Hi, we need a survey drone that takes off and lands vertically but cruises on a wing. It's for small mapping crews who work from farm tracks and clearings, with no runway and no catapult. We're a start-up and want the first ones in users' hands soon, then about 60 a year. A normal flight is 90 minutes at about 90 km/h with a full-frame mapping camera, plus a minute of hover at each end and something left for a second try at landing. The camera has to keep pointing straight down when the aircraft rolls or pitches by up to 25 degrees. For short trips the crew swaps the camera for a box of up to 9 kg, 300 x 200 x 150 mm, loaded from below.

Ready to fly with camera and batteries it should weigh no more than 23 kg, so two people can lift it. Span 3.6 m at most. It travels in the back of an estate car, so no piece may be longer than 1.4 m when it's apart. The crew puts it together with hand tools, and the only things they should have to plug in are the batteries and the payload. It lives outdoors in sun, dust and showers, so IP43. Our field chargers are for 44.4 V packs, so it has to run on those.

On the making side we have what a small aircraft firm usually has, in the workshop or through regular suppliers: machining, casting, moulding, sheet metal, composites, woodwork, printing, forming, wire and rubber parts, electronics. Use whatever suits the numbers.

The designer's answer:

**1. What the flights ask of the structure**

The heaviest take-off is the brief's 23 kg, less about 0.9 kg of camera and platform, plus the 9 kg box: 31 kg. I size for three cases:
- hover, 76 N on each of four rotors
- a 3 g turn or gust, 912 N of lift
- a 2 g touchdown, 152 N on each of four feet

**2. Four rotors to lift, one propeller to cruise**

Tilting the lift rotors forward would save a motor. But a 22 x 7.2 inch propeller, pitched for hover, must turn at 25 / 0.183 = 137 rev/s (8,200 rpm) just to keep up with 90 km/h, and its motor stops at 7,200. So the lift rotors stay fixed, and an 18 x 13 inch pusher does the cruising. At 6,500 rpm its pitch allows 129 km/h. The tips of a 20 inch one would pass only 14 mm from the rear rotors' and 36 mm above the ground; the smaller one adds 25 mm to both gaps. It sits at the back, which leaves the nose to the pitot tube and the batteries.

- Lift motors: 1.9 N m rated, 2.9 peak, direct drive. A step between the two bearings takes the thrust.
- Pusher: 15 A x 44.4 V = 666 W in cruise. At 76 rev/s that is at most 1.4 N m, against 3 rated.

**3. Two packs instead of one**

Four lift motors can draw 4 x 65 = 260 A. One 40 Ah energy pack at 5 C gives only 200 A. So a 32 Ah pack feeds cruise and an 8 Ah, 45 C pack (360 A) feeds lift. Both have twelve cells, 44.4 V. Their plugs have unlike keys, so neither can feed the other's rail.

**4. Booms and tail around the pusher**

A single tail boom would run through the propeller. Two booms at x = ±533 mm carry the lift motors and pass outside it. An inverted V joins their ends and needs two moving surfaces; a flat tail with two fins would need three. A boom with its tail attached would be 1.62 m long, so the tail comes off at a threaded coupling.

**5. A wing in three pieces**

Two half wings would each be over 1.6 m. Splitting at x = ±567 gives a 1.13 m centre and outer panels of 1.25 m including their joiners. Wing area is 0.92 m², so 23 kg at 90 km/h needs a lift coefficient of 0.64.

- Joiner, 24.9 x 22 carbon tube: 258 N at 0.47 m is 122 N m, or 205 MPa.
- Main spar, 28 x 25: beside the pod, 412 N at 0.66 m is 272 N m, or 350 MPa if it works alone and the booms' weight gives no relief.
- Outer spar, 16 x 14: just past the joiner's end, 171 N at 0.35 m is 60 N m, or about 360 MPa if it works alone. This and the main spar beside the pod are the most heavily stressed places in the wing.
- A carbon cloth wrap at 45 degrees closes a torsion box between pod and boom.
- A liner inside each boom tube adds 73% to its stiffness where the tail bends it most.

**6. Formed skins on foam**

Each aircraft has 28 shells, so 1,680 a year. Hand-laid laminate would be lighter and stiffer, but every shell would hold a mould through its cure. Vacuum-formed ASA needs one-sided tools and stands up to sun. It is soft, so the 0.7 mm wing and tail skins are bonded to foam over most of their area, and carbon tubes carry the bending.

**7. A pod built round the payload box**

Plywood arches leave 206 mm between their legs, and the belly opening is 205 mm wide. The payload hangs from four M4 nuts in the shelf above. Its bay is centred about 12 mm ahead of the rotors' middle, so an evenly loaded 9 kg box shifts the balance by only 9 / 31 x 12 = 3.5 mm. Gaskets seal the top hatches and the wing's saddle. Mesh covers the air openings.

**8. Keeping the camera level**

Two direct-drive motors give ±30 degrees in roll and pitch. At 3 g, a 5 mm balance error on the 0.6 kg that rolls needs 0.09 N m; each motor has 0.15. Four gel mounts of 2.2 N/mm under 0.9 kg give 16 Hz, well below the pusher's 25 / 0.33 = 76 Hz at 90 km/h.

**9. Control surfaces**

Aramid strips under the top skins serve as hinges. At 129 km/h and full throw an aileron needs about 0.3 x 785 Pa x 0.052 m² x 0.077 m = 0.94 N m. Through a 20 mm arm and a 28.5 mm horn that is 0.66 N m at the servo, against 0.8 rated and 2.2 peak. The ruddervators need less.

**10. Landing gear**

Two bent aluminium bows, 5 mm thick. With half the foot load sideways as well, the rear bow sees 43 N m at its bolt hole, where 41.4 x 5 mm is left: 250 MPa. That is too close to 6061's yield of about 276, so the bows are 7075-T6. It cracks in tight bends, so every bend has an inside radius of 40 mm, eight thicknesses.

**Making, at 60 a year**
- Shells: ASA, vacuum-formed and routed. Their inner faces are the accurate ones, because frames and cores are glued there.
- Rims, fairings, tail fittings, boom formers, servo frames: PA12 powder printing. No tools, and bosses and hollows come free. The printed parts outside need paint against the sun, which isn't in the model yet.
- Frames, ribs, webs, shelves: laser-cut plywood, slotted together and varnished except on glue faces.
- Joint blocks, saddles, posts: 6061, sawn or milled, anodised to key the glue or to part them from carbon.
- Couplings, bolt cups, lock pins: turned.
- Plates and brackets: laser-cut, some bent.
- Bought: carbon tubes, cut foam, motors, propellers, servos, controllers, packs, avionics, camera.

**Cables**

Blind-mate plugs sit in every airframe joint that leads cross: two from pod to wing, two from wing to booms, one at each outer wing, one at each tail coupling. The four power plugs float 1 mm sideways on rubber rings, so the bolts and dowels set the position.

**Assembly and service**
1. Build the plywood skeleton with gear beams, cruise motor and electronics, and bond it into the hull. Close the decks and bolt on the gear.
2. Thread ribs and cores on the wing's tubes and bond the skins. The hardpoints cure bolted to a jig plate.
3. Pin saddles and posts to the boom tubes, lay the leads, close the shells.
4. In the field: centre wing, booms, tail, outer wings, payload, propellers, batteries.
5. Lift controllers unscrew from under the booms once the sealant at their corners is cut, servos from under their covers. Lift motors come off once the plugs under their screws are drawn and the sealant round their leads is cut.

**Check against the brief**
- 90 minutes: to be tested. 32 Ah / 15 A is 128 minutes, but the 15 A is an estimate, and the 18 inch pusher may draw more than a 20 inch one would. 90 minutes allow 32 / 1.5 = 21 A, which must also cover the electronics and a reserve.
- Hover at each end: 8 Ah / 110 A is 4.4 minutes against 2, which leaves 2.4 for a second try at landing. Met on paper with the camera, to be tested.
- 9 kg box: missed for now, and to be tested once the lift motors have grown. I estimate 2.1 N m per lift motor at an expected 28.6 kg, and 2.3 at the full 31 kg. Both are over the 1.9 rating and under the 2.9 peak, so full-load hovers must stay short. At 31 kg the peak is only 2.9 / 2.3 = 1.26 times what hover takes, too thin a reserve against gusts, so the lift motors must grow to a rating of at least 2.3 N m with a peak to match; controllers, leads, lift pack and weight then have to be worked out again. The larger lift drive and the taller gear bows named below aren't in the model that follows yet, and both hold up its release. The 200 mm wide box passes the 205 mm opening, but is tight at the pod's lower corners, so a full-size dummy has to be tried.
- Camera to 25 degrees: met on either axis. Beyond about 20 on both at once, the window's edge cuts the picture's corners; if the buyer, still to be asked, needs both, the window must grow.
- 23 kg: the budget is 17.9 kg. The plastic shells may bring it to about 20.5. That would leave about 2.5 kg, but both figures are estimates, so it isn't shown: pieces, leads and glue have to be added up one by one. Whether the larger lift drive and the taller gear fit in too is still to be worked out, and then weighed.
- Span 3.6 m: met, 3.2 m.
- Pieces under 1.4 m: met, longest 1.25 m.
- Hand tools, no wiring beyond batteries and payload: met. Fixed leads would hold the camera platform back in a swap, so each of its two has a plug: the supply's at its regulator, reached through the belly, and the signal's at the autopilot, under the wing hatch.
- IP43: to be tested, with the 1 mm wire and with spray. Left open, the 10 mm screw holes under the lift motors, the slots where their leads leave the booms, the 3 mm belly drain and a gap of about 4 mm beside each lift controller would let the wire in. So rubber plugs close the holes, a mesh with 0.8 mm openings covers the drain, and a rail on each side of a controller leaves 0.3 mm. Beads of sealant fill the slots round the leads, the openings of about 2 mm that the rails leave at the four corners of each controller's flange, and the 1 mm gaps where the gear beams' legs pass the hull. The slots behind the servo covers, where the pushrods leave, are still open: they need seals, or the servos and their plugs must be IP43 themselves. At top speed, suction may lift the nose hatch's long edges by about 0.2 mm, of the 0.6 that its gasket is squeezed.
- 44.4 V: met, both packs have twelve cells.
- 60 a year: not shown yet. No piece needs a hard mould, but the hours per aircraft have to be worked out. The first ones wait for the larger lift drive and the taller gear.

Weak spots:
- The pusher's tips pass about 39 mm from the rear rotors' and 61 mm above the ground, so crews need short grass. The gear bows must grow taller, to suit the grass of real clearings. Their height, their bending and the tilted camera's view past their feet have to be worked out.
- The hull is a deep draw and may thin to about 0.9 mm on its flanks; trial pulls must settle the sheet's thickness.
- The drive rails have no fuse, since a blown one would stop the rotors. Against fire, the packs' protection boards must cut off a short circuit and yet carry the motors' full peak current; both have to be tested on the bench.
- The 3 g spar case needs a proof load.

design.py (build123d, millimetres) builds the pieces and their assembly, and ends with product, the parts list, where each made piece names the folder of its shop programs. Its other words: bodies: what moves as one, the first standing still; joins: how the copies of a body hold; joints: a tree, each at 0 in the pose drawn; stops: copies that meet at the end of a range; loops: pins that close a linkage; springs: their two ends; cables: drawn only; order: each copy with the way it comes from, and how far; show: about six seconds of the product at work; yearly: how many are made in a year; spec: the ratings, loads, sizes and flows of such a product; drives: what moves each axis; tools: tool points with their payload; balances: it walks, flies, swims or balances. Part 1 of 5:

FILE: design.py
"""VTOL fixed-wing survey drone: 3.2 m quadplane with a pusher, twin booms and an inverted-V tail. +Y is forward."""

import math
from bisect import bisect
from collections import namedtuple
from functools import cache

from build123d import *


BOND, FILLER = 0.08, 0.18  # glue line; that of filled resin, on cores and laps, under fairings and between the booms' shells
SEAM = 0.2  # half the gap at a take-apart joint
TRIM_R = 2.5  # inside corners of routed openings
HATCH_GAP = 0.5
RIB, SHELF, FRAME = 3, 4, 6  # aircraft plywood
CLEAR = {2.2: 2.6, 3: 3.4, 4: 4.5, 5: 5.5, 6: 6.6}  # clearance holes, by thread
PITCH = {3: 0.5, 4: 0.7, 5: 0.8, 6: 1, 10: 1.5}
COUNTERSINK = 6.9  # for ISO 10642 M3
BAR = 16  # aluminium bar of hardpoints, blocks and gear beams

# ---- Wing and tail panels. X runs along the span, Z = 0 is the chord plane.
SKIN, TE_LAND = 0.7, 1.5
CORE_TAIL, DUCT_D = 0.08, 8  # share of the chord that a core leaves hollow at the trailing edge; hole for a servo's lead
WRAP = 0.2  # carbon cloth at 45 degrees round each centre core: the torsion box between pod and boom
LINING, CORE_NOSE = 5, 14  # the foam that a core's cells leave under each skin and between them, and at the nose
CELLS = {"nose": ((69, None, 2),), "centre": ((-141, -72, 2), (-67, -28, 1), (8, None, 3)), "root": ((-141, -74, 2), (-50, -26, 1), (6, None, 2)),
         "outer": ((-112, -74, 1), (-50, None, 2)), "tail": ((74, 142, 2),)}  # from y, to y or the nose, how many
Panel = namedtuple("Panel", "te chord taper camber thick hinge flap setback servo_x servo_z")
WING = Panel(-220, 390, 0.127, 0.04, 0.13, 0.68, (862, 1533), 10.5, 1130, 6)  # NACA 4413
TAIL = Panel(0, 203, 0, 0, 0.12, 0.73, (-222, 222), 8.5, 0, 0)  # NACA 0012
WING_Z, JOINT_X, HALF_SPAN = 339, 567, 1600
TIP = ((1538, 0), (1552, 3), (1565, 12), (1577, 32), (1587, 64), (1595, 108), (HALF_SPAN, 156))  # x, chord lost to the round tip
Tube = namedtuple("Tube", "d bore y z")
MAIN_SPAR, JOINER = Tube(28, 25, -10, 11), Tube(24.9, 22, -10, 11)  # stock carbon tubes
OUTER_SPAR, REAR_SPAR = Tube(16, 14, -62, 6), Tube(10, 8.1, -150, 7)
JOINER_IN, JOINER_NOSE = 200, (14, 16, 10)  # its tapered nose: length, diameter at the tip, spigot
DOWEL, DOWEL_IN, DOWEL_SLOT = (8, 50), 18, (9.8, 8.2)  # the slot is long along the chord, so that joiner and dowel need no common pitch
ROOT_BOLT, LUG_BOLT = (116, -83), (78, 33)  # the second pair lies under the hatch
BOOM_X, BOOM_BOLT_Y = 533, (53, -116)
SEAT_Z, HARDPOINT_LONG, HARDPOINT_SHORT = -12.5, 36, 30
TENON, TENON_Z = (12, 5.5, 2), 10  # on both flanks of a hardpoint: side, length, corner
CUP_D, CUP_H, CUP_FLOOR = 16, 8, 3
PILOT, PILOT_IN, PILOT_PLAY = (8, 6.4, 14), 3, 0.4  # hollow dowel round each root and boom bolt: outside, bore, length
TWIN = (BAR + FRAME) / 2 + BOND  # from a hardpoint to the middle of the ribs that flank it
CENTRE_RIBS = ((ROOT_BOLT[0] - TWIN, FRAME), (ROOT_BOLT[0] + TWIN, FRAME), (BOOM_X - TWIN, FRAME), (BOOM_X + TWIN, FRAME), (JOINT_X - SEAM - RIB / 2, RIB))
OUTER_RIBS = ((JOINT_X + SEAM + RIB / 2, RIB), (598, RIB), (856.5, FRAME), (1536.5, RIB))  # the third takes the end of the joiner
LUG_LENGTH, LUG_END = 62, 10
PLUG, PLUG_NOSE, SOCKET_H = (16, 44, 15), (11, 38, 9), 26  # blind-mate power and signal connector
PLUG_Y, MATE_Z, MATE_GAP, PLUG_LEAD_IN = -52, -6, 1, 1.5
SOCKET_PEG, PEG_Y, PEG_Z = (5, 5), 18.5, 7  # two on each flank of a socket, in holes of the ribs
EAR, EAR_Y, EAR_Z = (14, 74, 2.5), 29.5, -4.5  # a plug's flange: width, length, thickness; its two holes; its underside, from the socket's mouth
EAR_POST, CUSHION, EAR_WASHER = (6, 2.7), (10, 3), (12, 3.2, 1)  # in each hole a post and a rubber ring, which the washer squeezes by 10%
PLUG_PLAY, PLUG_SADDLE = 1, (22, 36, 10)  # the plug floats so far each way; the pylon's foot on the boom's tube: width, length, underside
STAND, STAND_HEEL, STAND_BAR, STAND_PEG = (14, 13), (1.5, 2), (2.5, 6), (3, 3.5, 4)  # under a root plug: each pillar; its heel; the bar between them; their pegs: diameter, length, x
ROOT_PLUG_X = ROOT_BOLT[0] - TWIN - FRAME / 2 - PLUG[0] / 2 - BOND
MINI_D, MINI_LENGTH, MINI_NOSE = 10, 12, (6, 5)  # four-pole blind-mate connector
LEAD_Y, LEAD_Z = -84, 11  # way of the aileron lead
LOCK_X, LOCK_Y, LOCK_Z, LOCK_TRAVEL = 559, -45, 15, 1.8
LOCK_PIN_D, LOCK_EYE, LOCK_PLATE, LOCK_SPRING = 8, 9, (2, 14, 15), (5, 0.5, 11.5, 17)  # spring: outside, wire, fitted, free
BUTTON_D, BUTTON_Z = 8, (27, 35)
WING_HATCH, WING_HATCH_T = (90, -140, 53), 0.8  # half width, rear and front edge
WING_LATCH, HINGE_X, HINGE_Y, HINGE_Z = (53, -107), 49, 62, 42.5
HATCH_RIB, HATCH_RIB_X, HATCH_RIB_Y, HATCH_RIB_END = (1.5, 7), (-78, -38, 0, 38, 78), (-88, -25, 44), -132  # stiffen the hatch against the suction over the wing
BAY_OPENING, NOSE_CORE_Y = (103, -135, 46), 64  # in the lower skin; the rear face of the core ahead of it

FLAP_END_GAP, HINGE_GAP, STRIP = 1.5, 0.8, (16, 0.3)
SERVO, SERVO_SHAFT_Y, SERVO_FACE = (32.5, 35.5, 15), 9, 3.5
SERVO_LUGS, SERVO_LUG_D = ((-20, -13), (-20, 30.5)), 8
SERVO_AHEAD, ARM, ARM_T, HORN_RISE, HORN_T, WIRE = 32, 20, 2.5, 3, 2, 2
SERVO_OPENING, SERVO_LEAD_Y, SERVO_WALL = (-47, 6, -19, 37), 43, 1.5
SERVO_PLUG, SERVO_PLUG_AT, SERVO_SLACK = (8, 9, 5), (17, -3), 34  # in the servo's end; length of the room for its lead's slack
ROD_X, ROD_R, ROD_LEG = 5.3, 4, 10
BLISTER, BLISTER_NOSE, BLISTER_R, BLISTER_WALL = (-6.5, 7.5, 24.5), 33, 4, 1  # over a servo's arm, inside: its flanks, its depth under the shaft

# ---- Tail
TAIL_TE, TAIL_Z, TAIL_FLAT, TAIL_SWEEP = -1098, 568, 98, 1.8
TAIL_HALF, KNUCKLE_STUB, SPIGOT = 238, 12, 12
TAIL_SPAR = Tube(12, 10, 152, 0)
TAIL_SCREW, TAIL_WASHER, TAIL_JOINER, TAIL_PIN = (11, -972), (15, 4.3, 1), (12, 130), (4, 30, -1040)
TAIL_TUBE, TAIL_TUBE_IN = (30, 28), 60
CONE = ((-862, 17), (-905, 17.5), (-970, 16.5), (-1030, 13), (-1070, 7.5), (-1090, 2.5))  # y, radius
CONE_HOLLOW = ((-922, 12), (-932, 15.2), (-970, 14.6), (-1030, 11.2), (-1062, 6.8))

# ---- Pod and booms: rows of y, half width, bottom, chine, top, and how full the section is above and below the chine
Body = namedtuple("Body", "rows wall lean")
POD = Body(((-445, 47, 244, 290, 338, 2.3, 2.1), (-380, 72, 222, 305, 342, 2.3, 2.4), (-300, 101, 196, 323, 349, 2.3, 3.2),
            (-220, 121, 172, 336.5, 355, 2.3, 4.6), (-150, 128, 144, 334, 357, 2.3, 6.6), (-100, 131, 139, 331.5, 358, 2.3, 5.7), (33, 134, 136, 326.5, 367, 2.3, 4.7),
            (100, 134, 135, 324.5, 375, 2.3, 4.5), (174, 132, 135, 324, 381, 2.3, 4.5), (280, 126, 139, 311, 379, 2.3, 3.6),
            (400, 111, 150, 289, 366, 2.3, 3), (500, 88, 167, 269, 340, 2.3, 2.5), (570, 60, 191, 255, 307, 2.3, 2.2),
            (602, 38, 212, 249, 282, 2.2, 2.1), (616, 22, 226, 246, 266, 2.2, 2.1)), 1.4, (18, 4))
POD_REAR, POD_FRONT, NOSE_Y = POD.rows[0][0], POD.rows[-1][0], 625
BOOM_Z, BOOM_STRAIGHT = 300, (-330, 310)
BOOM = Body(((-627, 17.5, -17.5, 0, 17.5, 2, 2), (-565, 19, -18, 0, 18, 2.2, 2.2), (-528, 23, -19, 0, 19, 2.5, 2.2), (-497, 34, -19.5, 0, 19.5, 3, 2.2),
             (-465, 39, -20, 0, 19.5, 3, 2.2), (-432, 34, -21, 0, 19.5, 3, 2.2), (-390, 24, -22, 0, 22, 2.6, 2.4), (-330, 21, -23, 0, 25, 2.5, 2.4),
             (310, 21, -23, 0, 25, 2.5, 2.4), (372, 23, -21, 0, 22, 2.6, 2.4), (414, 33, -19, 0, 19.5, 3, 2.2), (447, 37, -18, 0, 19.5, 3, 2.2),
             (480, 32, -17.5, 0, 19.5, 2.8, 2.2), (503, 21, -13, 0, 15, 2.3, 2), (515, 10, -6.5, 0, 7.5, 2, 2), (518, 4, -3, 0, 3.5, 2, 2)), 1.1, (3, 3))

# ---- Pod
NOSE_DECK_Y, REAR_DECK_Y = 174, -220
NOSE_HATCH = ((196, 97), (300, 95), (400, 83), (480, 63), (543, 37))  # y, half width
REAR_HATCH = ((-380, 52), (-310, 75), (-238, 88))
BELLY_COVER, DRAIN = ((-165, 107.5), (172, 107.5)), (148, 3)  # the 300 x 200 x 150 payload passes its rim, and lies clear between shelf and cover; drain: y, diameter
BELLY_RIM_TOP = ((-190, 215), (-165, 196), (-140, 186), (-100, 182), (0, 181), (120, 183), (190, 189))  # y, z: where the rim ends on the flanks
HATCH_R, LEDGE, RIM_LAP, RIM_T, BELLY_RIM_T, TONGUE_SLOPE = 10, 5, 8, 4, 2, 45
HATCH_TONGUE = (24, 38, 3.5, 3.4)  # width, length behind the rim's edge, reach under the rim, depth below it
GASKET, GASKET_IN, GASKET_SEAT = (3, 2), 1.5, 1.4  # foam tape: width, height; in from the hatch's edge; depth of its rebate, for 30% of squeeze
NOSE_LATCHES, REAR_LATCHES, BELLY_SCREWS = ((72, 255),), ((72, -252), (44, -364)), ((55, -157.5), (55, 164.5))
LATCH_PLATE, LATCH_PLATE_Y, PLATE_BOSS = (12, 22, 5, 1.5), 221, (4.6, 5.8)  # behind each latch of the nose hatch: pitches of its four screws, margin, thickness
INSERT_M4, LATCH_BOSS, RETAINER = (5, 6), 11, (7, 4, 0.5)  # heat-set insert: hole, length; the washer that keeps a wing screw in its hatch
POD_LAP, BOOM_LAP = (7, 1.1), (4.5, 0.9)  # strips behind the shells' seams: lap on each shell, thickness
SADDLE_RAIL, SADDLE_RAIL_Y, FAIRING_SEAL = (3.8, 7), (-219.5, 113), (5, 4, 1)  # rail: width, depth; seal: height, length, squeeze
BELLY_WASHER = (9, 4, 0.8)  # seals against spray, as squeezed
BAY_HALF, SHELF_HALF, SHELF_Z, REAR_SHELF_Z, NOSE_SHELF_Z, TRAY_Z = 103, 106, 312, 256, 262, 178
PAYLOAD_THREADS, TEE_NUT = ((85, -84), (85, 68)), (13, 1.2, 5.5)  # four M4 in the shelf; their nuts: flange, its thickness, barrel
NOSE_FRAME_Y, BATTERY_FRAME_Y, BATTERY_GATE = 520, 402, (62, 196)  # the packs lift out over the gate: half width, height
PUSH_Y, PUSH_SPACER, FIREWALL_T = -432, (10, 5.3, 13), 4  # the cooling air leaves between firewall and motor
FIREWALL_Y = PUSH_Y + PUSH_SPACER[2]
TAIL_RING, RING_SCREW, RING_TENON = (16, 1.6, 4, 44), (44, 25), 20  # length, wall, flange, radius of its opening; its screws: radius, angle
BLOCK, BLOCK_THREAD, BLOCK_SCREWS = 40, (14, 17), (22, 33)  # length; depth of thread and drill; cross screws, from the tapped end
BACKING, LUG_BLOCK, LUG_SCREW_X = (18, 26, 2), 40, 13  # plate under the heads of a block's screws; the block under a wing lug
LONGERON = (8, 6, 108, 280)  # carbon tube: outside, bore, x, z
POWER_WAY = (111, 257)  # x, z of the battery leads along the flanks
Gear = namedtuple("Gear", "y top knee")
FRONT_GEAR, REAR_GEAR = Gear(211, 134, 130), Gear(-234, 166.5, 114)
GEAR_T, GEAR_BOLT_X = 5, 40
GEAR_R, GEAR_ANKLE, GEAR_TOE = 8 * GEAR_T, 210, 248  # inside radius of all four bends, wide for 7075-T6, and a foot long enough to lie on the brake's die
GEAR_W, GEAR_WAIST_X = (48, 32, 27, 35), 190  # widths at bolts, knee, waist and foot
BEAM_RELIEF, BEAM_CHORD, BEAM_BOLT_Z = (16, 1), 4, 30  # over each bow: the arch that spans the hull, and its corner; what its window leaves
BEAM_WASHER, GEAR_HORN = (15, 5.3, 1.2), (104, 236, 50)  # the front gear frames run up the flanks: inner edge, top, radius
ANTENNA_ROOT, ANTENNA_TIP, ANTENNA_STUB = (-185, 228), (69, -209, 71), 25
AIR_INLET, INLET_SCREEN = (26, 440, 12, 40), (76, 52, 0.4)  # x, y, width, length; the mesh over both
STATIC_AT, STATIC_PORT = (536, 231), (5, 10, 11)  # y, z: on both flanks, where the air passes at the speed of flight; shank, flange, length
NIPPLE, NIPPLE_Z, HOSE_TEE = (3, 1.6, 6), (3, 8), (5, 8, 9)  # for the hoses; the airspeed sensor's static and total inlet; the tee's body, reach and arms
ARMING_Y, ARMING_D, ARMING_LENGTH = 430, 12, 20  # push switch under the nose
Pack = namedtuple("Pack", "size x")
CRUISE_PACK, LIFT_PACK, PACK_Y = Pack((90, 212, 134), 12), Pack((44, 212, 112), -58), 288  # side by side
PACK_HANDLE = (20, 70, 18)
STRAP, STRAP_Y = (20, 1), (240, 346)
BOARD, BOARD_HOLES, BOARD_Y, SPACER = (80, 56, 1.6), (72, 48), -258, 8
HEADERS = {"J1": (22, -21), "J2": (-22, -21),  # cruise and lift tap
           "J3": (-12, 21), "J4": (12, 21), "J5": (-24, 21), "J6": (24, 21), "J7": (0, 21)}  # two avionics regulators, servos, payload, voltage sense
JUNCTION, JUNCTION_Y = (60, 28, 22), -305
CRUISE_ESC, CRUISE_ESC_Y = (64, 36, 20), -352
UNIT_PLUG, SUPPLY_NOSE, MOTOR_NOSE = (26, 16, 7), (18, 6, 4), (21, 6, 4)  # the keyed plugs of a motor controller
PUSH_Z, PUSH_ANGLE = POD.rows[0][3], 15

GIMBAL_AT, GIMBAL_T, GIMBAL_W, GIMBAL_R, BRACKET_CORNER = (28, 15, 227), 3, 36, 4, 5
GIMBAL_MOTOR, GIMBAL_PCD, GIMBAL_BORE, GIMBAL_BACK = (46, 22), 24, 7, 61
CAMERA, CAMERA_RISE, LENS, CAMERA_SCREW_Y = (100, 74, 43), 8, (61, 50), 30
CAMERA_X = -17.5  # the camera balances the pitch motor about the roll axis
STOP_R, STOP_BUFFER, STOP_END = 27, (9, 6), 21  # each axis ends on a rubber buffer, both ways; how far the yoke reaches past its axes
STOP_ANGLE = math.degrees(math.acos((GIMBAL_W + STOP_BUFFER[0]) / 2 / STOP_R))
PAYLOAD_PLATE, DAMPER, DAMPER_X = (36, 16, 3), (15, 15), 40  # widths of spine and cross bars, thickness; the dampers stand on the rails and give 16 Hz
DAMPER_RAIL, RAIL_SPACER = (14, 2.5), (8, 4.3, 25)
DAMPERS = [(GIMBAL_AT[0] + side * DAMPER_X, y) for side in (1, -1) for _, y in PAYLOAD_THREADS]
RAIL_TOP = SHELF_Z - RAIL_SPACER[2]
PLATE_Z = RAIL_TOP + DAMPER[1]
HANGER_SCREWS = ((10, -54), (10, -34))
GLASS, GLASS_R, GLASS_Z = (188, 216, 1.5), 72, 153.5
BEZEL_WALL, BEZEL_LAP, BEZEL_FOOT = 1.3, 3, 5

# ---- Booms, about the axis of their tube
ROTOR_Y = (447, -465)
BOOM_TUBE, BOOM_TUBE_Y = (25, 23), (-604, 477)
BOOM_LINER, BOOM_LINER_Y = (22.9, 21), (-430, 70)  # the next telescoping size, bonded in where the tail bends the tube most
RING_R, SADDLE_T, SADDLE_TOP, SADDLE_Y, SADDLE_SCREW_X, POST_W = 15.5, 10, 16.5, 24, 11, 14
SADDLE_THREAD = (5, 6.5)  # depth of thread and drill
CROSS_PIN = (2, 30)  # sets the place and the angle of each saddle and post on the tube
MOTOR_PLATE, MOTOR_LEAD, KEY_HOLE = (46, 62, 4, 14), (26, 8), 10  # width, length, thickness, corner; the lead's way in the shell: x, width; for the motor's screws
KEY_PLUG = (9.9, 6)  # closes a key hole: diameter, length
LIFT_ESC, LIFT_ESC_Y, ESC_LUG, ESC_SCREW, ESC_LUG_Z, FORMER_T = (28, 70, 14), (245, -265), 63, (9, 58), -21, 10
PYLON, PYLON_W, PYLON_HOLLOWS = (-205, 88), 26, ((-198, -127), (-12, 42), (64, 81))
COUPLING_Y, COUPLING_D, COUPLING_BORE, COUPLING_THREAD, NUT_D, NUT_Y = -700, 32, 28, (36, 1.5), 41, (-674, -712)
COUPLING_NOSE, COUPLING_FLANGE, COUPLING_SPIGOT = 40, (33.5, 4), 35
NUT_RING, RING_GROOVE = (30, 1.5), (32.4, 6, 8)  # O-ring; its groove: diameter, from, to
SLEEVE_SCREW, NUT_SCREW, COUPLING_SCREW_LEAN = (-47.5, 12), (2, 4), 40  # M3, on the servo socket and on the plug's flange: place, length

# ---- Motors and propellers. Blade rows: radius, chord, pitch angle, thickness ratio, leading edge ahead of the blade's axis, rise
Motor = namedtuple("Motor", "d h base core_d core_h slots magnets shaft bearing spokes screw holes")
LIFT_MOTOR = Motor(70, 33, 5, 62, 14, 24, 28, 8, (19, 6), 6, 4, [(20, a) for a in (30, 150, 210, 330)])
PUSH_MOTOR = Motor(80, 58, 9, 72, 24, 24, 22, 10, (26, 8), 5, 5, [(22, a) for a in (45, 135, 225, 315)])
BEARING_SHOULDER = 1.5  # height of the step in the stator's tube that both outer rings bear on
HUB_BOSS, HUB, HUB_PCD, CLAMP_T = 2, (30, 9), 20, 2.5
PUSH_HUB, PUSH_WASHER, PUSH_SHAFT = (30, 15), (20, 10.5, 2), 38
DRIVE_PIN, DRIVE_PIN_IN = (3, 12), 5  # two carry the pusher's torque, so that nothing drags on its nut
LIFT_BLADE = ((8, 22, 0, 0.32, 11, 0), (28, 25, 10, 0.26, 12, 0), (48, 41, 20, 0.14, 15, -0.5), (70, 52, 21, 0.1, 17, 0), (110, 49, 15, 0.09, 17, 1.5),
              (170, 40, 10, 0.08, 15, 4), (230, 30, 7.5, 0.08, 12, 7), (265, 23, 6.5, 0.08, 10, 9), (279.5, 16, 6, 0.08, 6, 10))
PUSH_BLADE = ((8, 22, 0, 0.45, 11, 0), (28, 23, 22, 0.36, 11, 0), (55, 35, 40, 0.18, 15, 0), (90, 46, 30, 0.11, 20, 0), (130, 45, 22, 0.09, 19, 0),
              (165, 37, 17.5, 0.08, 15.5, 0), (202, 24, 14.5, 0.09, 9, 0), (220, 16, 13.5, 0.09, 6, 0), (228.5, 9, 13, 0.1, 2, 0))

CUT, KEEP = Mode.SUBTRACT, Mode.INTERSECT
UP = (Align.CENTER, Align.CENTER, Align.MIN)
DOWN = (Align.CENTER, Align.CENTER, Align.MAX)


# ======================================================================== places and plain shapes

def at(point, way=(0, 0, 1)):
    """A place whose Z points along way."""
    return Location(Plane(origin=point, z_dir=way))


def mirrored(place, across="X"):
    """The same place on the left side, for a piece that is symmetric across its own X, Y or Z."""
    p = Plane(place)
    origin, x, z = (Vector(-v.X, v.Y, v.Z) for v in (p.origin, p.x_dir, p.z_dir))
    return Location(Plane(origin, -x if across == "X" else x, -z if across == "Z" else z))


def both(*places, across="X"):
    """The places on the right side, then those on the left."""
    return [*places, *(mirrored(p, across) for p in places)]


def paired(points):
    return [(side * x, y) for side in (1, -1) for x, y in points]


def polar(r, angle):
    return r * math.cos(math.radians(angle)), r * math.sin(math.radians(angle))


def window(x0, x1, y0, y1, r=TRIM_R):
    with BuildSketch() as s:
        with Locations(((x0 + x1) / 2, (y0 + y1) / 2)):
            RectangleRounded(x1 - x0, y1 - y0, r) if r else Rectangle(x1 - x0, y1 - y0)
    return s.sketch


def disc(x, y, d):
    with BuildSketch() as s:
        with Locations((x, y)):
            Circle(d / 2)
    return s.sketch


def prism(sketch, z0, z1):
    return Solid.extrude(sketch.face().moved(Pos(0, 0, z0)), (0, 0, z1 - z0))


def block(x0, x1, y0, y1, z0, z1):
    return Solid.make_box(x1 - x0, y1 - y0, z1 - z0, Plane((x0, y0, z0)))


def rod(d, start, way, length):
    return Solid.make_cylinder(d / 2, length, Plane(origin=start, z_dir=way))


def turned(*profile):
    """A half section of (radius, z), revolved about Z."""
    with BuildPart() as p:
        with BuildSketch(Plane.XZ):
            Polygon(*profile, align=None)
        revolve(axis=Axis.Z)
    return p.part


def left(part):
    return mirror(part, Plane.YZ)


def make_tube(d, bore, length):
    with BuildPart() as p:
        Cylinder(d / 2, length, align=UP)
        Hole(bore / 2)
    return p.part


# ======================================================================== aerofoils

def chord(panel, x):
    return panel.chord - panel.taper * abs(x)


def naca(u, side, camber, thick):
    """Height of a NACA four-digit section, in chords, at u chords behind its nose."""
    mean = camber / 0.16 * (0.8 * u - u * u) if u < 0.4 else camber / 0.36 * (0.2 + 0.8 * u - u * u)
    return mean + side * 5 * thick * (0.2969 * u ** 0.5 - 0.126 * u - 0.3516 * u ** 2 + 0.2843 * u ** 3 - 0.1036 * u ** 4)


def core(panel, x):
    """Chord of the mould line, the inner face of the skins."""
    return chord(panel, x) - SKIN - TE_LAND


def mould_z(panel, x, y, side):
    return core(panel, x) * naca(1 - (y - panel.te - TE_LAND) / core(panel, x), side, panel.camber, panel.thick)


def hinge_y(panel, x):
    return panel.te + TE_LAND + core(panel, x) * (1 - panel.hinge)


def foil_curve(panel, x, side, out, lost=0):
    """The upper (side 1) or lower curve at x, from nose to tail, out from the mould line. lost: chord lost to the round tip."""
    length, points = core(panel, x) - lost, []
    height = lambda u: naca(u, side, panel.camber, panel.thick)
    for k in range(14):
        u = (1 - math.cos(math.pi * k / 14)) / 2
        normal = Vector(0, height(u + 1e-5) - height(u), 1e-5).normalized() * side if k else Vector(0, 1, 0)
        step = max(out, -0.4 * length * naca(u, 1, 0, panel.thick)) if u > 0.5 else out
        points.append(Vector(x, panel.te + TE_LAND + length * (1 - u), length * height(u)) + normal * step)
    points.append(Vector(x, panel.te + TE_LAND * (1 - out / SKIN), side * out) if out > 0 else Vector(x, panel.te + TE_LAND, 0))
    ways = [Vector(0, -0.05, side) * abs(points[1].Z) * 0.97, (points[-1] - points[-2]) * 0.5]
    return Edge.make_spline(points, ways, parameters=list(range(15)), scale=False)


def closed(curve, *corners):
    return Wire([curve, *Wire.make_polygon([curve @ 1, *corners, curve @ 0], close=False).edges()])


def half_foil(panel, x, side, out):
    curve = foil_curve(panel, x, side, out)
    return closed(curve, *([(x, (curve @ 1).Y, 0)] if out else []))


def full_foil(panel, x, out, lost=0):
    upper, lower = (foil_curve(panel, x, side, out, lost) for side in (1, -1))
    return Wire([upper, lower, *([Edge.make_line(upper @ 1, lower @ 1)] if out > 0 else [])])


def half_panel(panel, stations, side, out):
    return Solid.make_loft([half_foil(panel, x, side, out) for x in stations], ruled=True)


def full_panel(panel, stations, out):
    return Solid.make_loft([full_foil(panel, x, out) for x in stations], ruled=True)


def panel_skin(panel, stations, side, openings, wall=SKIN):
    with BuildPart() as p:
        add(half_panel(panel, stations, side, wall))
        add(half_panel(panel, (stations[0] - 1, *stations[1:-1], stations[-1] + 1), side, 0), mode=CUT)
        add([prism(o, -60, 60) for o in openings], mode=CUT) if openings else None
    return p.part


def foam_core(panel, x0, x1, rear, hollows=(), inset=FILLER):
    """Fills a panel from x0 to x1, from its nose back to rear(x). Both skins are bonded to it all over, so that they neither buckle nor part at the nose."""
    with BuildSketch() as plan:
        Polygon((x0 - 1, rear(x0 - 1)), (x1 + 1, rear(x1 + 1)), (x1 + 1, 300), (x0 - 1, 300), align=None)
    with BuildPart() as p:
        add(full_panel(panel, (x0, 0, x1) if x0 < 0 < x1 and panel.taper else (x0, x1), -inset))
        add(prism(plan.sketch, -60, 60), mode=KEEP)
        add(list(hollows), mode=CUT) if hollows else None
    return p.part


def cells(panel, x0, x1, name):
    """Cut-outs that run through a core from x0 to x1. They leave a lining under each skin, and a web at each spar and at least every 50 mm."""
    def section(x, rear, front, count, k):
        pitch = ((front or panel.te + chord(panel, x) - CORE_NOSE) - rear + LINING) / count
        ys = [rear + k * pitch + (pitch - LINING) * share for share in (0, 0.5, 1)]
        return Wire.make_polygon([(x, y, mould_z(panel, x, y, side) - side * LINING) for side in (1, -1) for y in ys[::side]])
    return [Solid.make_loft([section(x, *run, k) for x in (x0 - 1, x1 + 1)], ruled=True) for run in CELLS[name] for k in range(run[2])]


def core_tail(x):
    return WING.te + CORE_TAIL * chord(WING, x)


def duct(y, z, d):
    return rod(d, (-HALF_SPAN, y, z), (1, 0, 0), 2 * HALF_SPAN)


def between(inner, outer):
    """The span that two ribs leave free."""
    return inner[0] + inner[1] / 2 + BOND, outer[0] - outer[1] / 2 - BOND


# ======================================================================== pod and boom shells

def row(body, y):
    """The body's row at y, on curves that pass through its rows and never overshoot them."""
    rows = body.rows
    k = min(max(bisect([r[0] for r in rows], y) - 1, 0), len(rows) - 2)
    rate = lambda i: [(v - u) / (rows[i + 1][0] - rows[i][0]) for u, v in zip(rows[i], rows[i + 1])]
    slope = lambda i: [2 * p * q / (p + q) if p * q > 0 else 0 for p, q in zip(rate(max(i - 1, 0)), rate(min(i, len(rows) - 2)))]
    h = rows[k + 1][0] - rows[k][0]
    t = (y - rows[k][0]) / h
    return [(1 + 2 * t) * (1 - t) ** 2 * a + t * (1 - t) ** 2 * h * p + t * t * (3 - 2 * t) * b + t * t * (t - 1) * h * q
            for a, b, p, q in zip(rows[k], rows[k + 1], slope(k), slope(k + 1))]


def mould_point(body, y, side, angle):
    """A point of the shell's inner face: a superellipse that leans in from the chine."""
    _, half, bottom, chine, top, n_top, n_bottom = row(body, y)
    high, n, lean = (top - chine, n_top, body.lean[0]) if side > 0 else (chine - bottom, n_bottom, body.lean[1])
    c, s = math.cos(angle), abs(math.sin(angle))
    r = (abs(c) ** n + s ** n) ** (-1 / n)
    z = (high - body.wall) * r * s
    return Vector((half - body.wall - z * math.tan(math.radians(lean))) * r * c, y, chine + side * z)


def shell_curve(body, y, side, out, start=0):
    """The curve across the shell at y, from the right chine to the left, out from its inner face. start: the angle at which it leaves the chine."""
    points = []
    for k in range(11):
        angle = start + (math.pi / 2 - start) * (k / 10) ** 1.25
        point = mould_point(body, y, side, angle)
        along = mould_point(body, y, side, angle + 1e-4) - point
        normal = Vector(along.Z, 0, -along.X).normalized() * side if k < 10 else Vector(0, 0, side)
        flare = math.hypot(1, (mould_point(body, y + 0.1, side, angle) - point).dot(normal) / 0.1)
        points.append(point + normal * out * flare if angle else point + Vector(out * flare / normal.X, 0, 0))
    points += [Vector(-p.X, p.Y, p.Z) for p in points[-2::-1]]
    return Edge.make_spline(points, parameters=list(range(21)))


def outer_curve(body, y, side):
    """The shell's outside, which ends one wall short of the chine, on the land that the trimming leaves."""
    _, _, bottom, chine, top, *_ = row(body, y)
    return shell_curve(body, y, side, body.wall, body.wall * (1 - math.sin(math.radians(body.lean[side < 0]))) / (top - chine if side > 0 else chine - bottom))


def stations(y0, y1, step):
    """Places of the sections, closer together toward both ends."""
    count = max(round((y1 - y0) / step), 4)
    return [y0 + (y1 - y0) * (k / count - 0.09 * math.sin(2 * math.pi * k / count)) for k in range(count + 1)]


def shell(body, ys, side):
    """An open-ended half shell, lofted from C sections."""
    sections = []
    for y in ys:
        outer, inner = outer_curve(body, y, side), shell_curve(body, y, side, 0)
        lands = [Wire.make_polygon([outer @ t, ((outer @ t).X, y, (inner @ t).Z), inner @ t], close=False) for t in (1, 0)]
        sections.append(Wire([outer, *lands[0].edges(), inner, *lands[1].edges()]).moved(Pos(0, 0, side * BOND / 2)))
    return Solid.make_loft(sections)


def half_body(body, ys, side, out):
    return Solid.make_loft([closed(shell_curve(body, y, side, out)) for y in ys])


def full_section(body, y, out):
    lower, upper = (shell_curve(body, y, side, out) for side in (-1, 1))
    return Wire([lower, Edge.make_spline([lower @ 0, *(upper @ (k / 40) for k in range(1, 40)), lower @ 1])])


def bulkhead_outline(body, y, top=None):
    """The face that fits inside the shell at y, drawn in X and Z; up to top, or into the deck."""
    curve, rise = shell_curve(body, y, -1, -BOND), Vector(0, 0, 20)
    face = Plane.XZ.offset(-y).to_local_coords(Face(closed(curve, curve @ 1 + rise, curve @ 0 + rise) if top else full_section(body, y, -BOND)))
    return (face & window(-200, 200, -200, top, 0)).face() if top else face


def round_shell(body, y, side, out, distances):
    """Points at these distances from the right chine."""
    curve = shell_curve(body, y, side, out)
    return [curve @ (distance / curve.length) for distance in distances]


def make_lap(body, ys, size):
    """A strip behind the right chine. It is bonded into the lower shell, and guides and holds the upper one."""
    lap, t = size
    face = lambda y, out: [*round_shell(body, y, -1, out, (lap, lap / 2)), *round_shell(body, y, 1, out, (0, lap / 2, lap))]
    return Solid.make_loft([Wire.make_polygon([*face(y, -FILLER), *face(y, -FILLER - t)[::-1]]) for y in ys])


# ======================================================================== hatches

def hatch_outline(rows, grow=0):
    with BuildSketch() as s:
        with BuildLine():
            flanks = [[(side * (half + grow), y + grow * ((k == len(rows) - 1) - (k == 0))) for k, (y, half) in enumerate(rows)] for side in (1, -1)]
            for flank in flanks:
                Spline(flank) if len(rows) > 2 else Line(flank)
            Line(flanks[0][0], flanks[1][0])
            Line(flanks[0][-1], flanks[1][-1])
        make_face()
        fillet(s.vertices(), HATCH_R + grow)
    return s.sketch


def seat(skin, x, y, side=1):
    """The place on a skin's outer face above (side 1) or below x, y, with Z square to it."""
    point, normal = max(skin.find_intersection_points(Axis((x, y, 0), (0, 0, 1))), key=lambda hit: side * hit[0].Z)
    return at(point, normal * math.copysign(1, normal.Z * side))


def band(room, rows, near, far, top):
    """A strip round a hatch, from near to far inside its edge, and from the gasket's seat up to top over the hatch's underside."""
    with BuildPart() as p:
        add(room.moved(Pos(0, 0, top)))
        add(prism(hatch_outline(rows, -near) - hatch_outline(rows, -far), -100, 500), mode=KEEP)
        add(room.moved(Pos(0, 0, -GASKET_SEAT)), mode=CUT)
    return p.part


def gasket(room, rows):
    return band(room, rows, GASKET_IN, GASKET_IN + GASKET[0], GASKET[1] - GASKET_SEAT)


def hatch_rim(room, rows, seats, wall, side=1, scrap=()):
    """A ledge that is bonded under the edge of an opening, with a tab and an insert boss at each of the hatch's screws. Those on top take a gasket."""
    with BuildSketch() as plan:
        add(hatch_outline(rows, RIM_LAP))
        add(hatch_outline(rows, -LEDGE), mode=CUT)
        for place in seats:
            x, y, _ = (place * Pos(0, 0, -wall - 2)).position
            reach = min((Vector(x, y) - e.closest_points(Vector(x, y))[0] for e in hatch_outline(rows, -2).edges()), key=lambda v: v.length)
            SlotCenterPoint(Vector(x, y) - reach / 2, (x, y), LATCH_BOSS + 5)
    with BuildPart() as p:
        add(room.moved(Pos(0, 0, -side * BOND)))
        add(prism(plan.sketch, -100, 500), mode=KEEP)
        for hollow in scrap or (room.moved(Pos(0, 0, -RIM_T)), band(room, rows, GASKET_IN - 0.3, LEDGE + 0.5, 1)):
            add(hollow, mode=CUT)
        with Locations(*[place * Pos(0, 0, -wall - 0.9) for place in seats]):
            Cylinder(LATCH_BOSS / 2, INSERT_M4[1] + 2, align=DOWN)
            Cylinder(INSERT_M4[0] / 2, 30, mode=CUT)
            Cylinder(RETAINER[0] / 2 + 0.5, 3, align=UP, mode=CUT) if side > 0 else None
    return p.part


def hatch(skin, rows, seats, openings=()):
    with BuildPart() as p:
        add(skin)
        add(prism(hatch_outline(rows), -100, 500), mode=KEEP)
        with Locations(*seats):
            Cylinder(CLEAR[4] / 2, 12, mode=CUT)
        add([prism(o, -100, 500) for o in openings], mode=CUT) if openings else None
    return p.part


# ======================================================================== centre wing

CENTRE_SPAN = (SEAM - JOINT_X, 0, JOINT_X - SEAM)
WING_HATCH_ROWS = tuple((y, WING_HATCH[0]) for y in WING_HATCH[1:])
HATCH_SPAN = (-WING_HATCH[0] - 15, 0, WING_HATCH[0] + 15)
BOLTS = (ROOT_BOLT, *((BOOM_X, y) for y in BOOM_BOLT_Y))
FEED_WAY = (PLUG_Y - 14, PLUG_Y + 14, LEAD_Z - 5, LEAD_Z + 5, 0)
REAR_SPAR_END = BOOM_X + TWIN + FRAME / 2


def centre_openings(side):
    if side > 0:
        return [hatch_outline(WING_HATCH_ROWS, HATCH_GAP), *(disc(x, y, CUP_D + 0.6) for x, y in paired(BOLTS)), *(disc(x, y, BUTTON_D + 1) for x, y in paired([(LOCK_X, LOCK_Y)]))]
    around = lambda x, y, w, l: window(x - w / 2 - 1, x + w / 2 + 1, y - l / 2 - 1, y + l / 2 + 1)
    return [window(-BAY_OPENING[0], *BAY_OPENING), *(around(x, y, BAR, BAR) for x, y in paired(BOLTS)), *(around(x, y, PLUG[0], EAR[1]) for x, y in paired([(BOOM_X, PLUG_Y)]))]


def make_centre_upper_skin():
    return panel_skin(WING, CENTRE_SPAN, 1, centre_openings(1))


def make_centre_lower_skin():
    return panel_skin(WING, CENTRE_SPAN, -1, centre_openings(-1))


@cache
def wing_latch_seats():
    return [seat(half_panel(WING, HATCH_SPAN, 1, WING_HATCH_T), x, y) for x, y in paired([WING_LATCH])]


def make_wing_hatch_rim():
    return hatch_rim(half_panel(WING, HATCH_SPAN, 1, 0), WING_HATCH_ROWS, wing_latch_seats(), WING_HATCH_T)


def make_wing_hatch_gasket():
    return gasket(half_panel(WING, HATCH_SPAN, 1, 0), WING_HATCH_ROWS)


def hinge_half(y0, y1, width, raised):
    """A low rib that rises to the hinge pin; its foot is raised above the wing's mould line."""
    foot = lambda y: (y, mould_z(WING, HINGE_X - 5, y, 1) + raised)
    with BuildPart() as p:
        with BuildSketch(Plane.YZ):
            with BuildLine():
                ThreePointArc(foot(y0), foot((y0 + y1) / 2), foot(y1))
                Polyline(foot(y1), (y1, foot(y1)[1] + 1.2), (HINGE_Y, HINGE_Z + 2), (y0, foot(y0)[1] + 1.2), foot(y0))
            make_face()
            with Locations((HINGE_Y, HINGE_Z)):
                Circle(2.8)
        extrude(amount=width / 2, both=True)
    return p.part


def make_wing_hatch():
    with BuildPart() as leaf:
        add(hinge_half(HINGE_Y - 34, HINGE_Y + 1, 4, WING_HATCH_T / 2))
        add(block(-3, 3, WING_HATCH[2] - 1, HINGE_Y + 5, 0, HINGE_Z - 2.9), mode=CUT)
        add(rod(2.3, (-3, HINGE_Y, HINGE_Z), (1, 0, 0), 6), mode=CUT)
    (t, depth), room = HATCH_RIB, half_panel(WING, HATCH_SPAN, 1, 0)
    with BuildSketch() as grid:
        add([window(x - t / 2, x + t / 2, HATCH_RIB_END, HATCH_RIB_Y[-1], 0) for x in HATCH_RIB_X])
        add([window(HATCH_RIB_X[0] - t / 2, HATCH_RIB_X[-1] + t / 2, y - t / 2, y + t / 2, 0) for y in HATCH_RIB_Y])
    with BuildPart() as p:
        add(prism(grid.sketch, 0, 60))
        add(room.moved(Pos(0, 0, WING_HATCH_T / 2)), mode=KEEP)
        add(room.moved(Pos(0, 0, -depth)), mode=CUT)
        add(hatch(panel_skin(WING, HATCH_SPAN, 1, [], WING_HATCH_T), WING_HATCH_ROWS, wing_latch_seats()))
        add([leaf.part.moved(Pos(side * HINGE_X, 0, 0)) for side in (1, -1)])
    return p.part


def make_hinge_fork():
    with BuildPart() as p:
        add(hinge_half(HINGE_Y - 6, HINGE_Y + 16, 10, SKIN + 0.05))
        add(block(-2.25, 2.25, HINGE_Y - 7, HINGE_Y + 9, 0, 60), mode=CUT)
        add(block(-2.25, 2.25, HINGE_Y, HINGE_Y + 17, HINGE_Z - 2.8, 60), mode=CUT)  # the open hatch lies on the fairing, not on the fork
        add(rod(2.1, (-6, HINGE_Y, HINGE_Z), (1, 0, 0), 12), mode=CUT)
    return p.part


def rib(panel, x, t, holes, windows=(), rear=None, keep_clear=()):
    """A flat rib about X = 0. holes: (y, z, d); windows: (y0, y1, z0, z1, r)."""
    tight = abs(x) + t / 2
    rear = rear or panel.te + 0.1 * chord(panel, x)
    taken = sorted([*((y - d / 2, y + d / 2) for y, _, d in holes), *(w[:2] for w in windows), *keep_clear])
    light, y = [], rear + 8
    while y < panel.te + 0.9 * chord(panel, x):
        top, bottom = (mould_z(panel, tight, y, side) for side in (1, -1))
        d = round(top - bottom - 11)
        free = all(y + d / 2 + 5 < a or y - d / 2 - 5 > b for a, b in [*taken, (panel.te, rear), *((c - e / 2, c + e / 2) for c, _, e in light)])
        if d >= 8 and free:
            light.append((y, round((top + bottom) / 2), d))
        y += 1
    with BuildPart() as p:
        with BuildSketch(Plane.YZ):
            add(Plane.YZ.offset(tight).to_local_coords(Face(full_foil(panel, tight, -BOND))))
            add(window(rear, 300, -50, 50, 0), mode=KEEP)
            for y, z, d in (*holes, *light):
                with Locations((y, z)):
                    Circle(d / 2, mode=CUT)
            for w in windows:
                add(window(*w), mode=CUT)
        extrude(amount=t / 2, both=True)
    return p.part


def bore(tube):
    return tube.y, tube.z, round(tube.d + 0.1, 1)


def tenon(y, z, grow=0):
    half = TENON[0] / 2 + grow
    return y - half, y + half, z - half, z + half, TENON[2]


def make_centre_rib(k):
    x, t = CENTRE_RIBS[k]
    holes, windows, clear = [bore(MAIN_SPAR), bore(REAR_SPAR)], [], []
    if k < 3:
        windows.append(FEED_WAY)
    if k < 2:
        windows.append((LUG_BOLT[1] - BAR / 2 - BOND, LUG_BOLT[1] + BAR / 2 + BOND, -BOND, BAR + BOND, 0))
    if k < 4:
        bolts = ROOT_BOLT[1:] if k < 2 else BOOM_BOLT_Y
        windows += [tenon(y, TENON_Z, BOND) for y in bolts]
        clear = [(min(bolts) - BAR / 2, max(bolts) + BAR / 2)]
    if k in (0, 2, 3):
        holes += [(PLUG_Y + side * PEG_Y, MATE_Z + PEG_Z, SOCKET_PEG[0] + 0.1) for side in (1, -1)]
    if k == 3:
        windows.append((PLUG_Y - 19, PLUG_Y - 9, LEAD_Z - 4, LEAD_Z + 4, 0))
    if k == 4:
        holes += [(LOCK_Y, LOCK_Z, LOCK_PIN_D + 0.4), (LEAD_Y, LEAD_Z, MINI_D + 0.1)]
        clear = [(LOCK_Y - 12, LOCK_Y + 12)]
    return rib(WING, x, t, holes, windows, keep_clear=clear)


def make_nose_core():
    half = CENTRE_RIBS[0][0] - FRAME / 2 - BOND
    return foam_core(WING, -half, half, lambda x: NOSE_CORE_Y, cells(WING, -half, half, "nose"))


@cache
def make_centre_core():  # the right one
    span = between(*CENTRE_RIBS[1:3])
    hollows = [duct(*bore(MAIN_SPAR)), duct(*bore(REAR_SPAR)), *cells(WING, *span, "centre")]
    return foam_core(WING, *span, lambda x: core_tail(x) + BOND + WRAP, hollows, 2 * BOND + WRAP)


@cache
def make_torsion_wrap():
    """The right one. The cloth is wound round the core wet, and cures between it and the skins to a closed box, which carries the boom's pitching moment to the pod."""
    x0, x1 = between(*CENTRE_RIBS[1:3])
    return foam_core(WING, x0, x1, core_tail, [foam_core(WING, x0 - 1, x1 + 1, lambda x: core_tail(x) + WRAP, inset=BOND + WRAP)], BOND)


def make_dowel_socket():
    """Between the last two ribs, with its mouth on Z = 0."""
    near, far = between(*CENTRE_RIBS[3:])
    with BuildPart() as p:
        Box(REAR_SPAR.d + 3, 20, far - near, align=DOWN)
        with BuildSketch():
            SlotOverall(*DOWEL_SLOT, rotation=90)
        extrude(amount=near - far, mode=CUT)
        chamfer(p.faces().sort_by(Axis.Z)[-1].inner_wires()[0].edges(), 1)
    return p.part


PILOT_SEAT, PILOT_BORE = (PILOT[0] + 0.05, PILOT_IN), (PILOT[0] + PILOT_PLAY, PILOT[2] - PILOT_IN + 0.5)  # diameter, depth


def make_hardpoint(length):
    """Its tenons lie in windows of the two ribs, which set its place, height and tilt, and take its load."""
    with BuildPart() as p:
        Box(BAR, BAR, length, align=UP)
        extrude(Plane.YZ * window(*tenon(0, TENON_Z - SEAT_Z)), BAR / 2 + TENON[1], both=True)
        Hole(CLEAR[6] / 2)
        r, depth = PILOT_BORE[0] / 2, PILOT_BORE[1]
        add(turned((0, 0), (r + 1, 0), (r, 1), (r, depth), (0, depth + r / math.tan(math.radians(59)))), mode=CUT)
    return p.part


def make_wing_lug():
    with BuildPart() as p:
        with Locations((LUG_LENGTH / 2 - LUG_END, 0)):
            Box(LUG_LENGTH, BAR, BAR, align=UP)
        Hole(CLEAR[6] / 2)
    return p.part


CUP_PROFILE = ((CLEAR[6] / 2, 0), (CUP_D / 2, 0), (CUP_D / 2, CUP_H - 1.5), (CUP_D / 2 - 1.5, CUP_H), (5.5, CUP_H), (5.5, CUP_FLOOR), (CLEAR[6] / 2, CUP_FLOOR))


def make_bolt_cup():  # the bead of sealant that closes its gap in the skin isn't drawn
    return turned(*CUP_PROFILE)


# The wing lock, about its pin's axis in the middle of the plate. A spring lifts the plate into the pin's groove; the button frees it.
LOCK_FACE = JOINT_X - SEAM - RIB - BOND - LOCK_X

PLATE_LOW, TANG = LOCK_TRAVEL - 8, 3.4
BUTTON_SEAT, SPRING_SEAT = BUTTON_Z[0] - LOCK_Z + 5, PLATE_LOW - LOCK_SPRING[2]
GROOVE_R = LOCK_EYE / 2 - 0.1 - LOCK_TRAVEL
PIN_R, PIN_GROOVE, PIN_COLLAR = LOCK_PIN_D / 2, (-1.7, 1.4), (5.5, 2)  # the groove leaves the plate 0.7 of overtravel; the collar bears behind the first rib
COLLAR_SEAT, PIN_END = between(*OUTER_RIBS[:2])[0] - LOCK_X, OUTER_RIBS[1][0] + RIB / 2 - LOCK_X
PIN_PROFILE = ((0, -9), (2, -9), (PIN_R, -4), (PIN_R, PIN_GROOVE[0]), (GROOVE_R, PIN_GROOVE[0]), (GROOVE_R, PIN_GROOVE[1]), (PIN_R, PIN_GROOVE[1]), (PIN_R, COLLAR_SEAT), (PIN_COLLAR[0], COLLAR_SEAT),
               (PIN_COLLAR[0], COLLAR_SEAT + PIN_COLLAR[1]), (PIN_R, COLLAR_SEAT + PIN_COLLAR[1]), (PIN_R, PIN_END - 0.5), (PIN_R - 0.5, PIN_END), (0, PIN_END))


def make_lock_housing():
    with BuildPart() as p:
        add(block(-10, LOCK_FACE, -11, 11, SPRING_SEAT, BUTTON_Z[0] - LOCK_Z - LOCK_TRAVEL))
        with Locations((0, 0, PLATE_LOW + LOCK_PLATE[2])):
            Box(LOCK_PLATE[0] + 0.4, LOCK_PLATE[1] + 0.5, 30, align=DOWN, mode=CUT)
        Box(LOCK_PLATE[0] + 0.4, TANG + 0.5, 30, align=UP, mode=CUT)
        Cylinder(LOCK_SPRING[0] / 2 + 0.3, 30, align=DOWN, mode=CUT)
        add(rod(LOCK_PIN_D + 0.4, (-12, 0, 0), (1, 0, 0), 20), mode=CUT)
    return p.part


def make_lock_cap():  # seats the spring
    with BuildPart() as p:
        add(block(-10, LOCK_FACE, -11, 11, SPRING_SEAT - 1.5, SPRING_SEAT))
        add(rod(TANG, (0, 0, SPRING_SEAT), (0, 0, 1), 2))
    return p.part


def make_lock_plate():
    with BuildPart() as p:
        with BuildSketch(Plane.YZ):
            add(window(-LOCK_PLATE[1] / 2, LOCK_PLATE[1] / 2, PLATE_LOW, PLATE_LOW + LOCK_PLATE[2], 1))
            add(window(-TANG / 2, TANG / 2, PLATE_LOW - 5, BUTTON_SEAT, 0))
            with Locations((0, LOCK_TRAVEL)):
                Circle(LOCK_EYE / 2, mode=CUT)
        extrude(amount=LOCK_PLATE[0] / 2, both=True)
    return p.part


def make_lock_button():
    with BuildPart() as p:
        with Locations((0, 0, BUTTON_Z[0] - LOCK_Z)):
            Cylinder(BUTTON_D / 2, BUTTON_Z[1] - BUTTON_Z[0], align=UP)
        fillet(p.edges().group_by(Axis.Z)[-1], 1.5)
        with Locations((0, 0, BUTTON_SEAT)):
            Box(LOCK_PLATE[0] + 0.2, TANG + 0.2, 10, align=DOWN, mode=CUT)
    return p.part


def make_lock_spring():
    outside, wire, fitted, _ = LOCK_SPRING
    return make_tube(outside, outside - 2 * wire, fitted)


def make_lock_pin():
    return turned(*PIN_PROFILE)


# ======================================================================== control surfaces

@cache
def hinge_place(panel):
    """On the hinge line beside the servo: X along the line, Y forward."""
    point = lambda x: Vector(x, hinge_y(panel, x), mould_z(panel, x, hinge_y(panel, x), 1) - BOND - STRIP[1] / 2)
    along = (point(panel.flap[1]) - point(panel.flap[0])).normalized()
    return Location(Plane(point(panel.servo_x), along, Vector(0, 0, 1) - along * along.Z))


def servo_drop(panel):
    return round(hinge_place(panel).position.Z - panel.servo_z, 1)


def servo_place(panel):
    return hinge_place(panel) * Pos(0, SERVO_AHEAD, -servo_drop(panel))


def horn_length(panel):
    return servo_drop(panel) + ARM - HORN_RISE


def plan_of(panel, sketch):
    """A sketch about the servo's shaft, laid out in the panel's plan."""
    p = Plane(servo_place(panel))
    return sketch.moved(Pos(p.origin.X, p.origin.Y) * Rot(0, 0, math.degrees(math.atan2(p.x_dir.Y, p.x_dir.X))))


def behind_hinge(panel, ahead, grow, r):
    """The plan of a control surface, from ahead of its hinge line to beyond the trailing edge."""
    a, b = panel.flap[0] - grow, panel.flap[1] + grow
    with BuildSketch() as s:
        Polygon((a, panel.te - 10), (b, panel.te - 10), (b, hinge_y(panel, b) + ahead), (a, hinge_y(panel, a) + ahead), align=None)
        fillet(s.vertices().sort_by(Axis.Y)[2:], r) if r else None
    return s.sketch


def panel_openings(panel, side):
    notch = behind_hinge(panel, HINGE_GAP / 2, FLAP_END_GAP, TRIM_R)
    return [notch] if side > 0 else [notch, plan_of(panel, window(*SERVO_OPENING))]


def flap_outline(panel, side):
    if side > 0:
        return behind_hinge(panel, -HINGE_GAP / 2, 0, 0)
    return behind_hinge(panel, -panel.setback, 0, 0) - plan_of(panel, window(-2.25, 2.25, -SERVO_AHEAD - panel.setback - 20, -SERVO_AHEAD, 2.2))


@cache
def make_flap_skin(panel, side):
    with BuildPart() as p:
        add(panel_skin(panel, (panel.flap[0] - 2, panel.flap[1] + 2), side, []))
        add(prism(flap_outline(panel, side), -60, 60), mode=KEEP)
    return p.part


def web_place(panel, ahead):
    """Upright on the chord plane, ahead of the hinge line and parallel to it: X along the web, Z toward the tail."""
    a, b = (Vector(x, hinge_y(panel, x) + ahead) for x in panel.flap)
    along = (b - a).normalized()
    return Location(Plane(a, along, along.cross(Vector(0, 0, 1))))


def fixed_web_ahead():
    return STRIP[0] / 2 + 0.3 + RIB / 2


def flap_web_ahead(panel):
    return -panel.setback - RIB / 2


def make_web(panel, ahead):
    a, b = panel.flap[0] + 0.1, panel.flap[1] - 0.1
    length = math.hypot(b - a, hinge_y(panel, b) - hinge_y(panel, a))
    edge = lambda x, side: side * (min(side * mould_z(panel, x, hinge_y(panel, x) + ahead + e, side) for e in (-RIB / 2, RIB / 2)) - BOND)
    with BuildPart() as p:
        with BuildSketch():
            Polygon((0.1, edge(a, -1)), (length, edge(b, -1)), (length, edge(b, 1)), (0.1, edge(a, 1)), align=None)
        extrude(amount=RIB / 2, both=True)
    return p.part


def make_flap_rib(panel, x):
    tight = abs(x) + RIB / 2
    with BuildPart() as p:
        with BuildSketch(Plane.YZ):
            add(Plane.YZ.offset(tight).to_local_coords(Face(full_foil(panel, tight, -BOND))))
            add(window(panel.te + 13, hinge_y(panel, x) - panel.setback - RIB - BOND, -50, 50, 0), mode=KEEP)
        extrude(amount=RIB / 2, both=True)
    return p.part


def flap_rib_x(panel):
    return panel.flap[0] + RIB / 2, panel.flap[1] - RIB / 2


@cache
def make_flap_core(panel):
    x0, x1 = between(*((x, RIB) for x in flap_rib_x(panel)))
    with BuildPart() as p:
        add(foam_core(panel, x0, x1, lambda x: panel.te + 13))
        add(prism(behind_hinge(panel, -panel.setback - RIB - FILLER, 0, 0), -60, 60), mode=KEEP)
        add(block(-HORN_T / 2 - BOND, HORN_T / 2 + BOND, -panel.setback - 30.5, 0, -40, 10).moved(hinge_place(panel)), mode=CUT)
    return p.part


def make_horn(panel):
    """A riblet behind the surface's web, with a leg through the lower skin to the pushrod. About the hinge."""
    hinge, pin = hinge_place(panel).position, -horn_length(panel)
    inside = lambda back, side: (-back, mould_z(panel, hinge.X, hinge.Y - back, side) - side * 0.1 - hinge.Z)
    front, slot, rear = panel.setback + RIB + 0.1, panel.setback + 17, panel.setback + 30
    with BuildPart() as p:
        with BuildSketch(Plane.YZ):
            Polygon(inside(front, 1), inside(rear, 1), inside(rear, -1), inside(slot, -1), (-slot, inside(slot, -1)[1] - 2), (-1, pin - 3.2), (0, pin + 3.2),
                    (-front, inside(front, -1)[1] - 1.5), align=None)
            with Locations((0, pin)):
                Circle(3.5)
                Circle(WIRE / 2 + 0.05, mode=CUT)
        extrude(amount=HORN_T / 2, both=True)
    return p.part


def strip_place(panel):
    x = sum(panel.flap) / 2
    slope = mould_z(panel, x, hinge_y(panel, x) + 0.5, 1) - mould_z(panel, x, hinge_y(panel, x) - 0.5, 1)
    return hinge_place(panel) * Pos(x - panel.servo_x, 0, 0) * Rot(math.degrees(math.atan(slope)), 0, 0)


def make_hinge_strip(panel):  # aramid cloth under the top skin
    with BuildPart() as p:
        Box(panel.flap[1] - panel.flap[0] - 4, *STRIP)
    return p.part


SERVO_CASE = (-SERVO_FACE - SERVO[0], -SERVO_FACE, -SERVO_SHAFT_Y, SERVO[1] - SERVO_SHAFT_Y)
LUG_HALF, COVER_SEAT = 1, -3


def near_servo(panel):
    return panel.servo_x - 60, panel.servo_x + 20


@cache
def servo_bay(grow):
    """The plan of the servo's frame, which begins on the web."""
    x0, x1, _, y1 = SERVO_OPENING
    return window(x0 - SERVO_WALL - 0.5 - grow, x1 + SERVO_WALL + 0.5 + grow, fixed_web_ahead() + RIB / 2 + 0.15 - SERVO_AHEAD - 10 * grow, y1 - 1 + grow, 0)
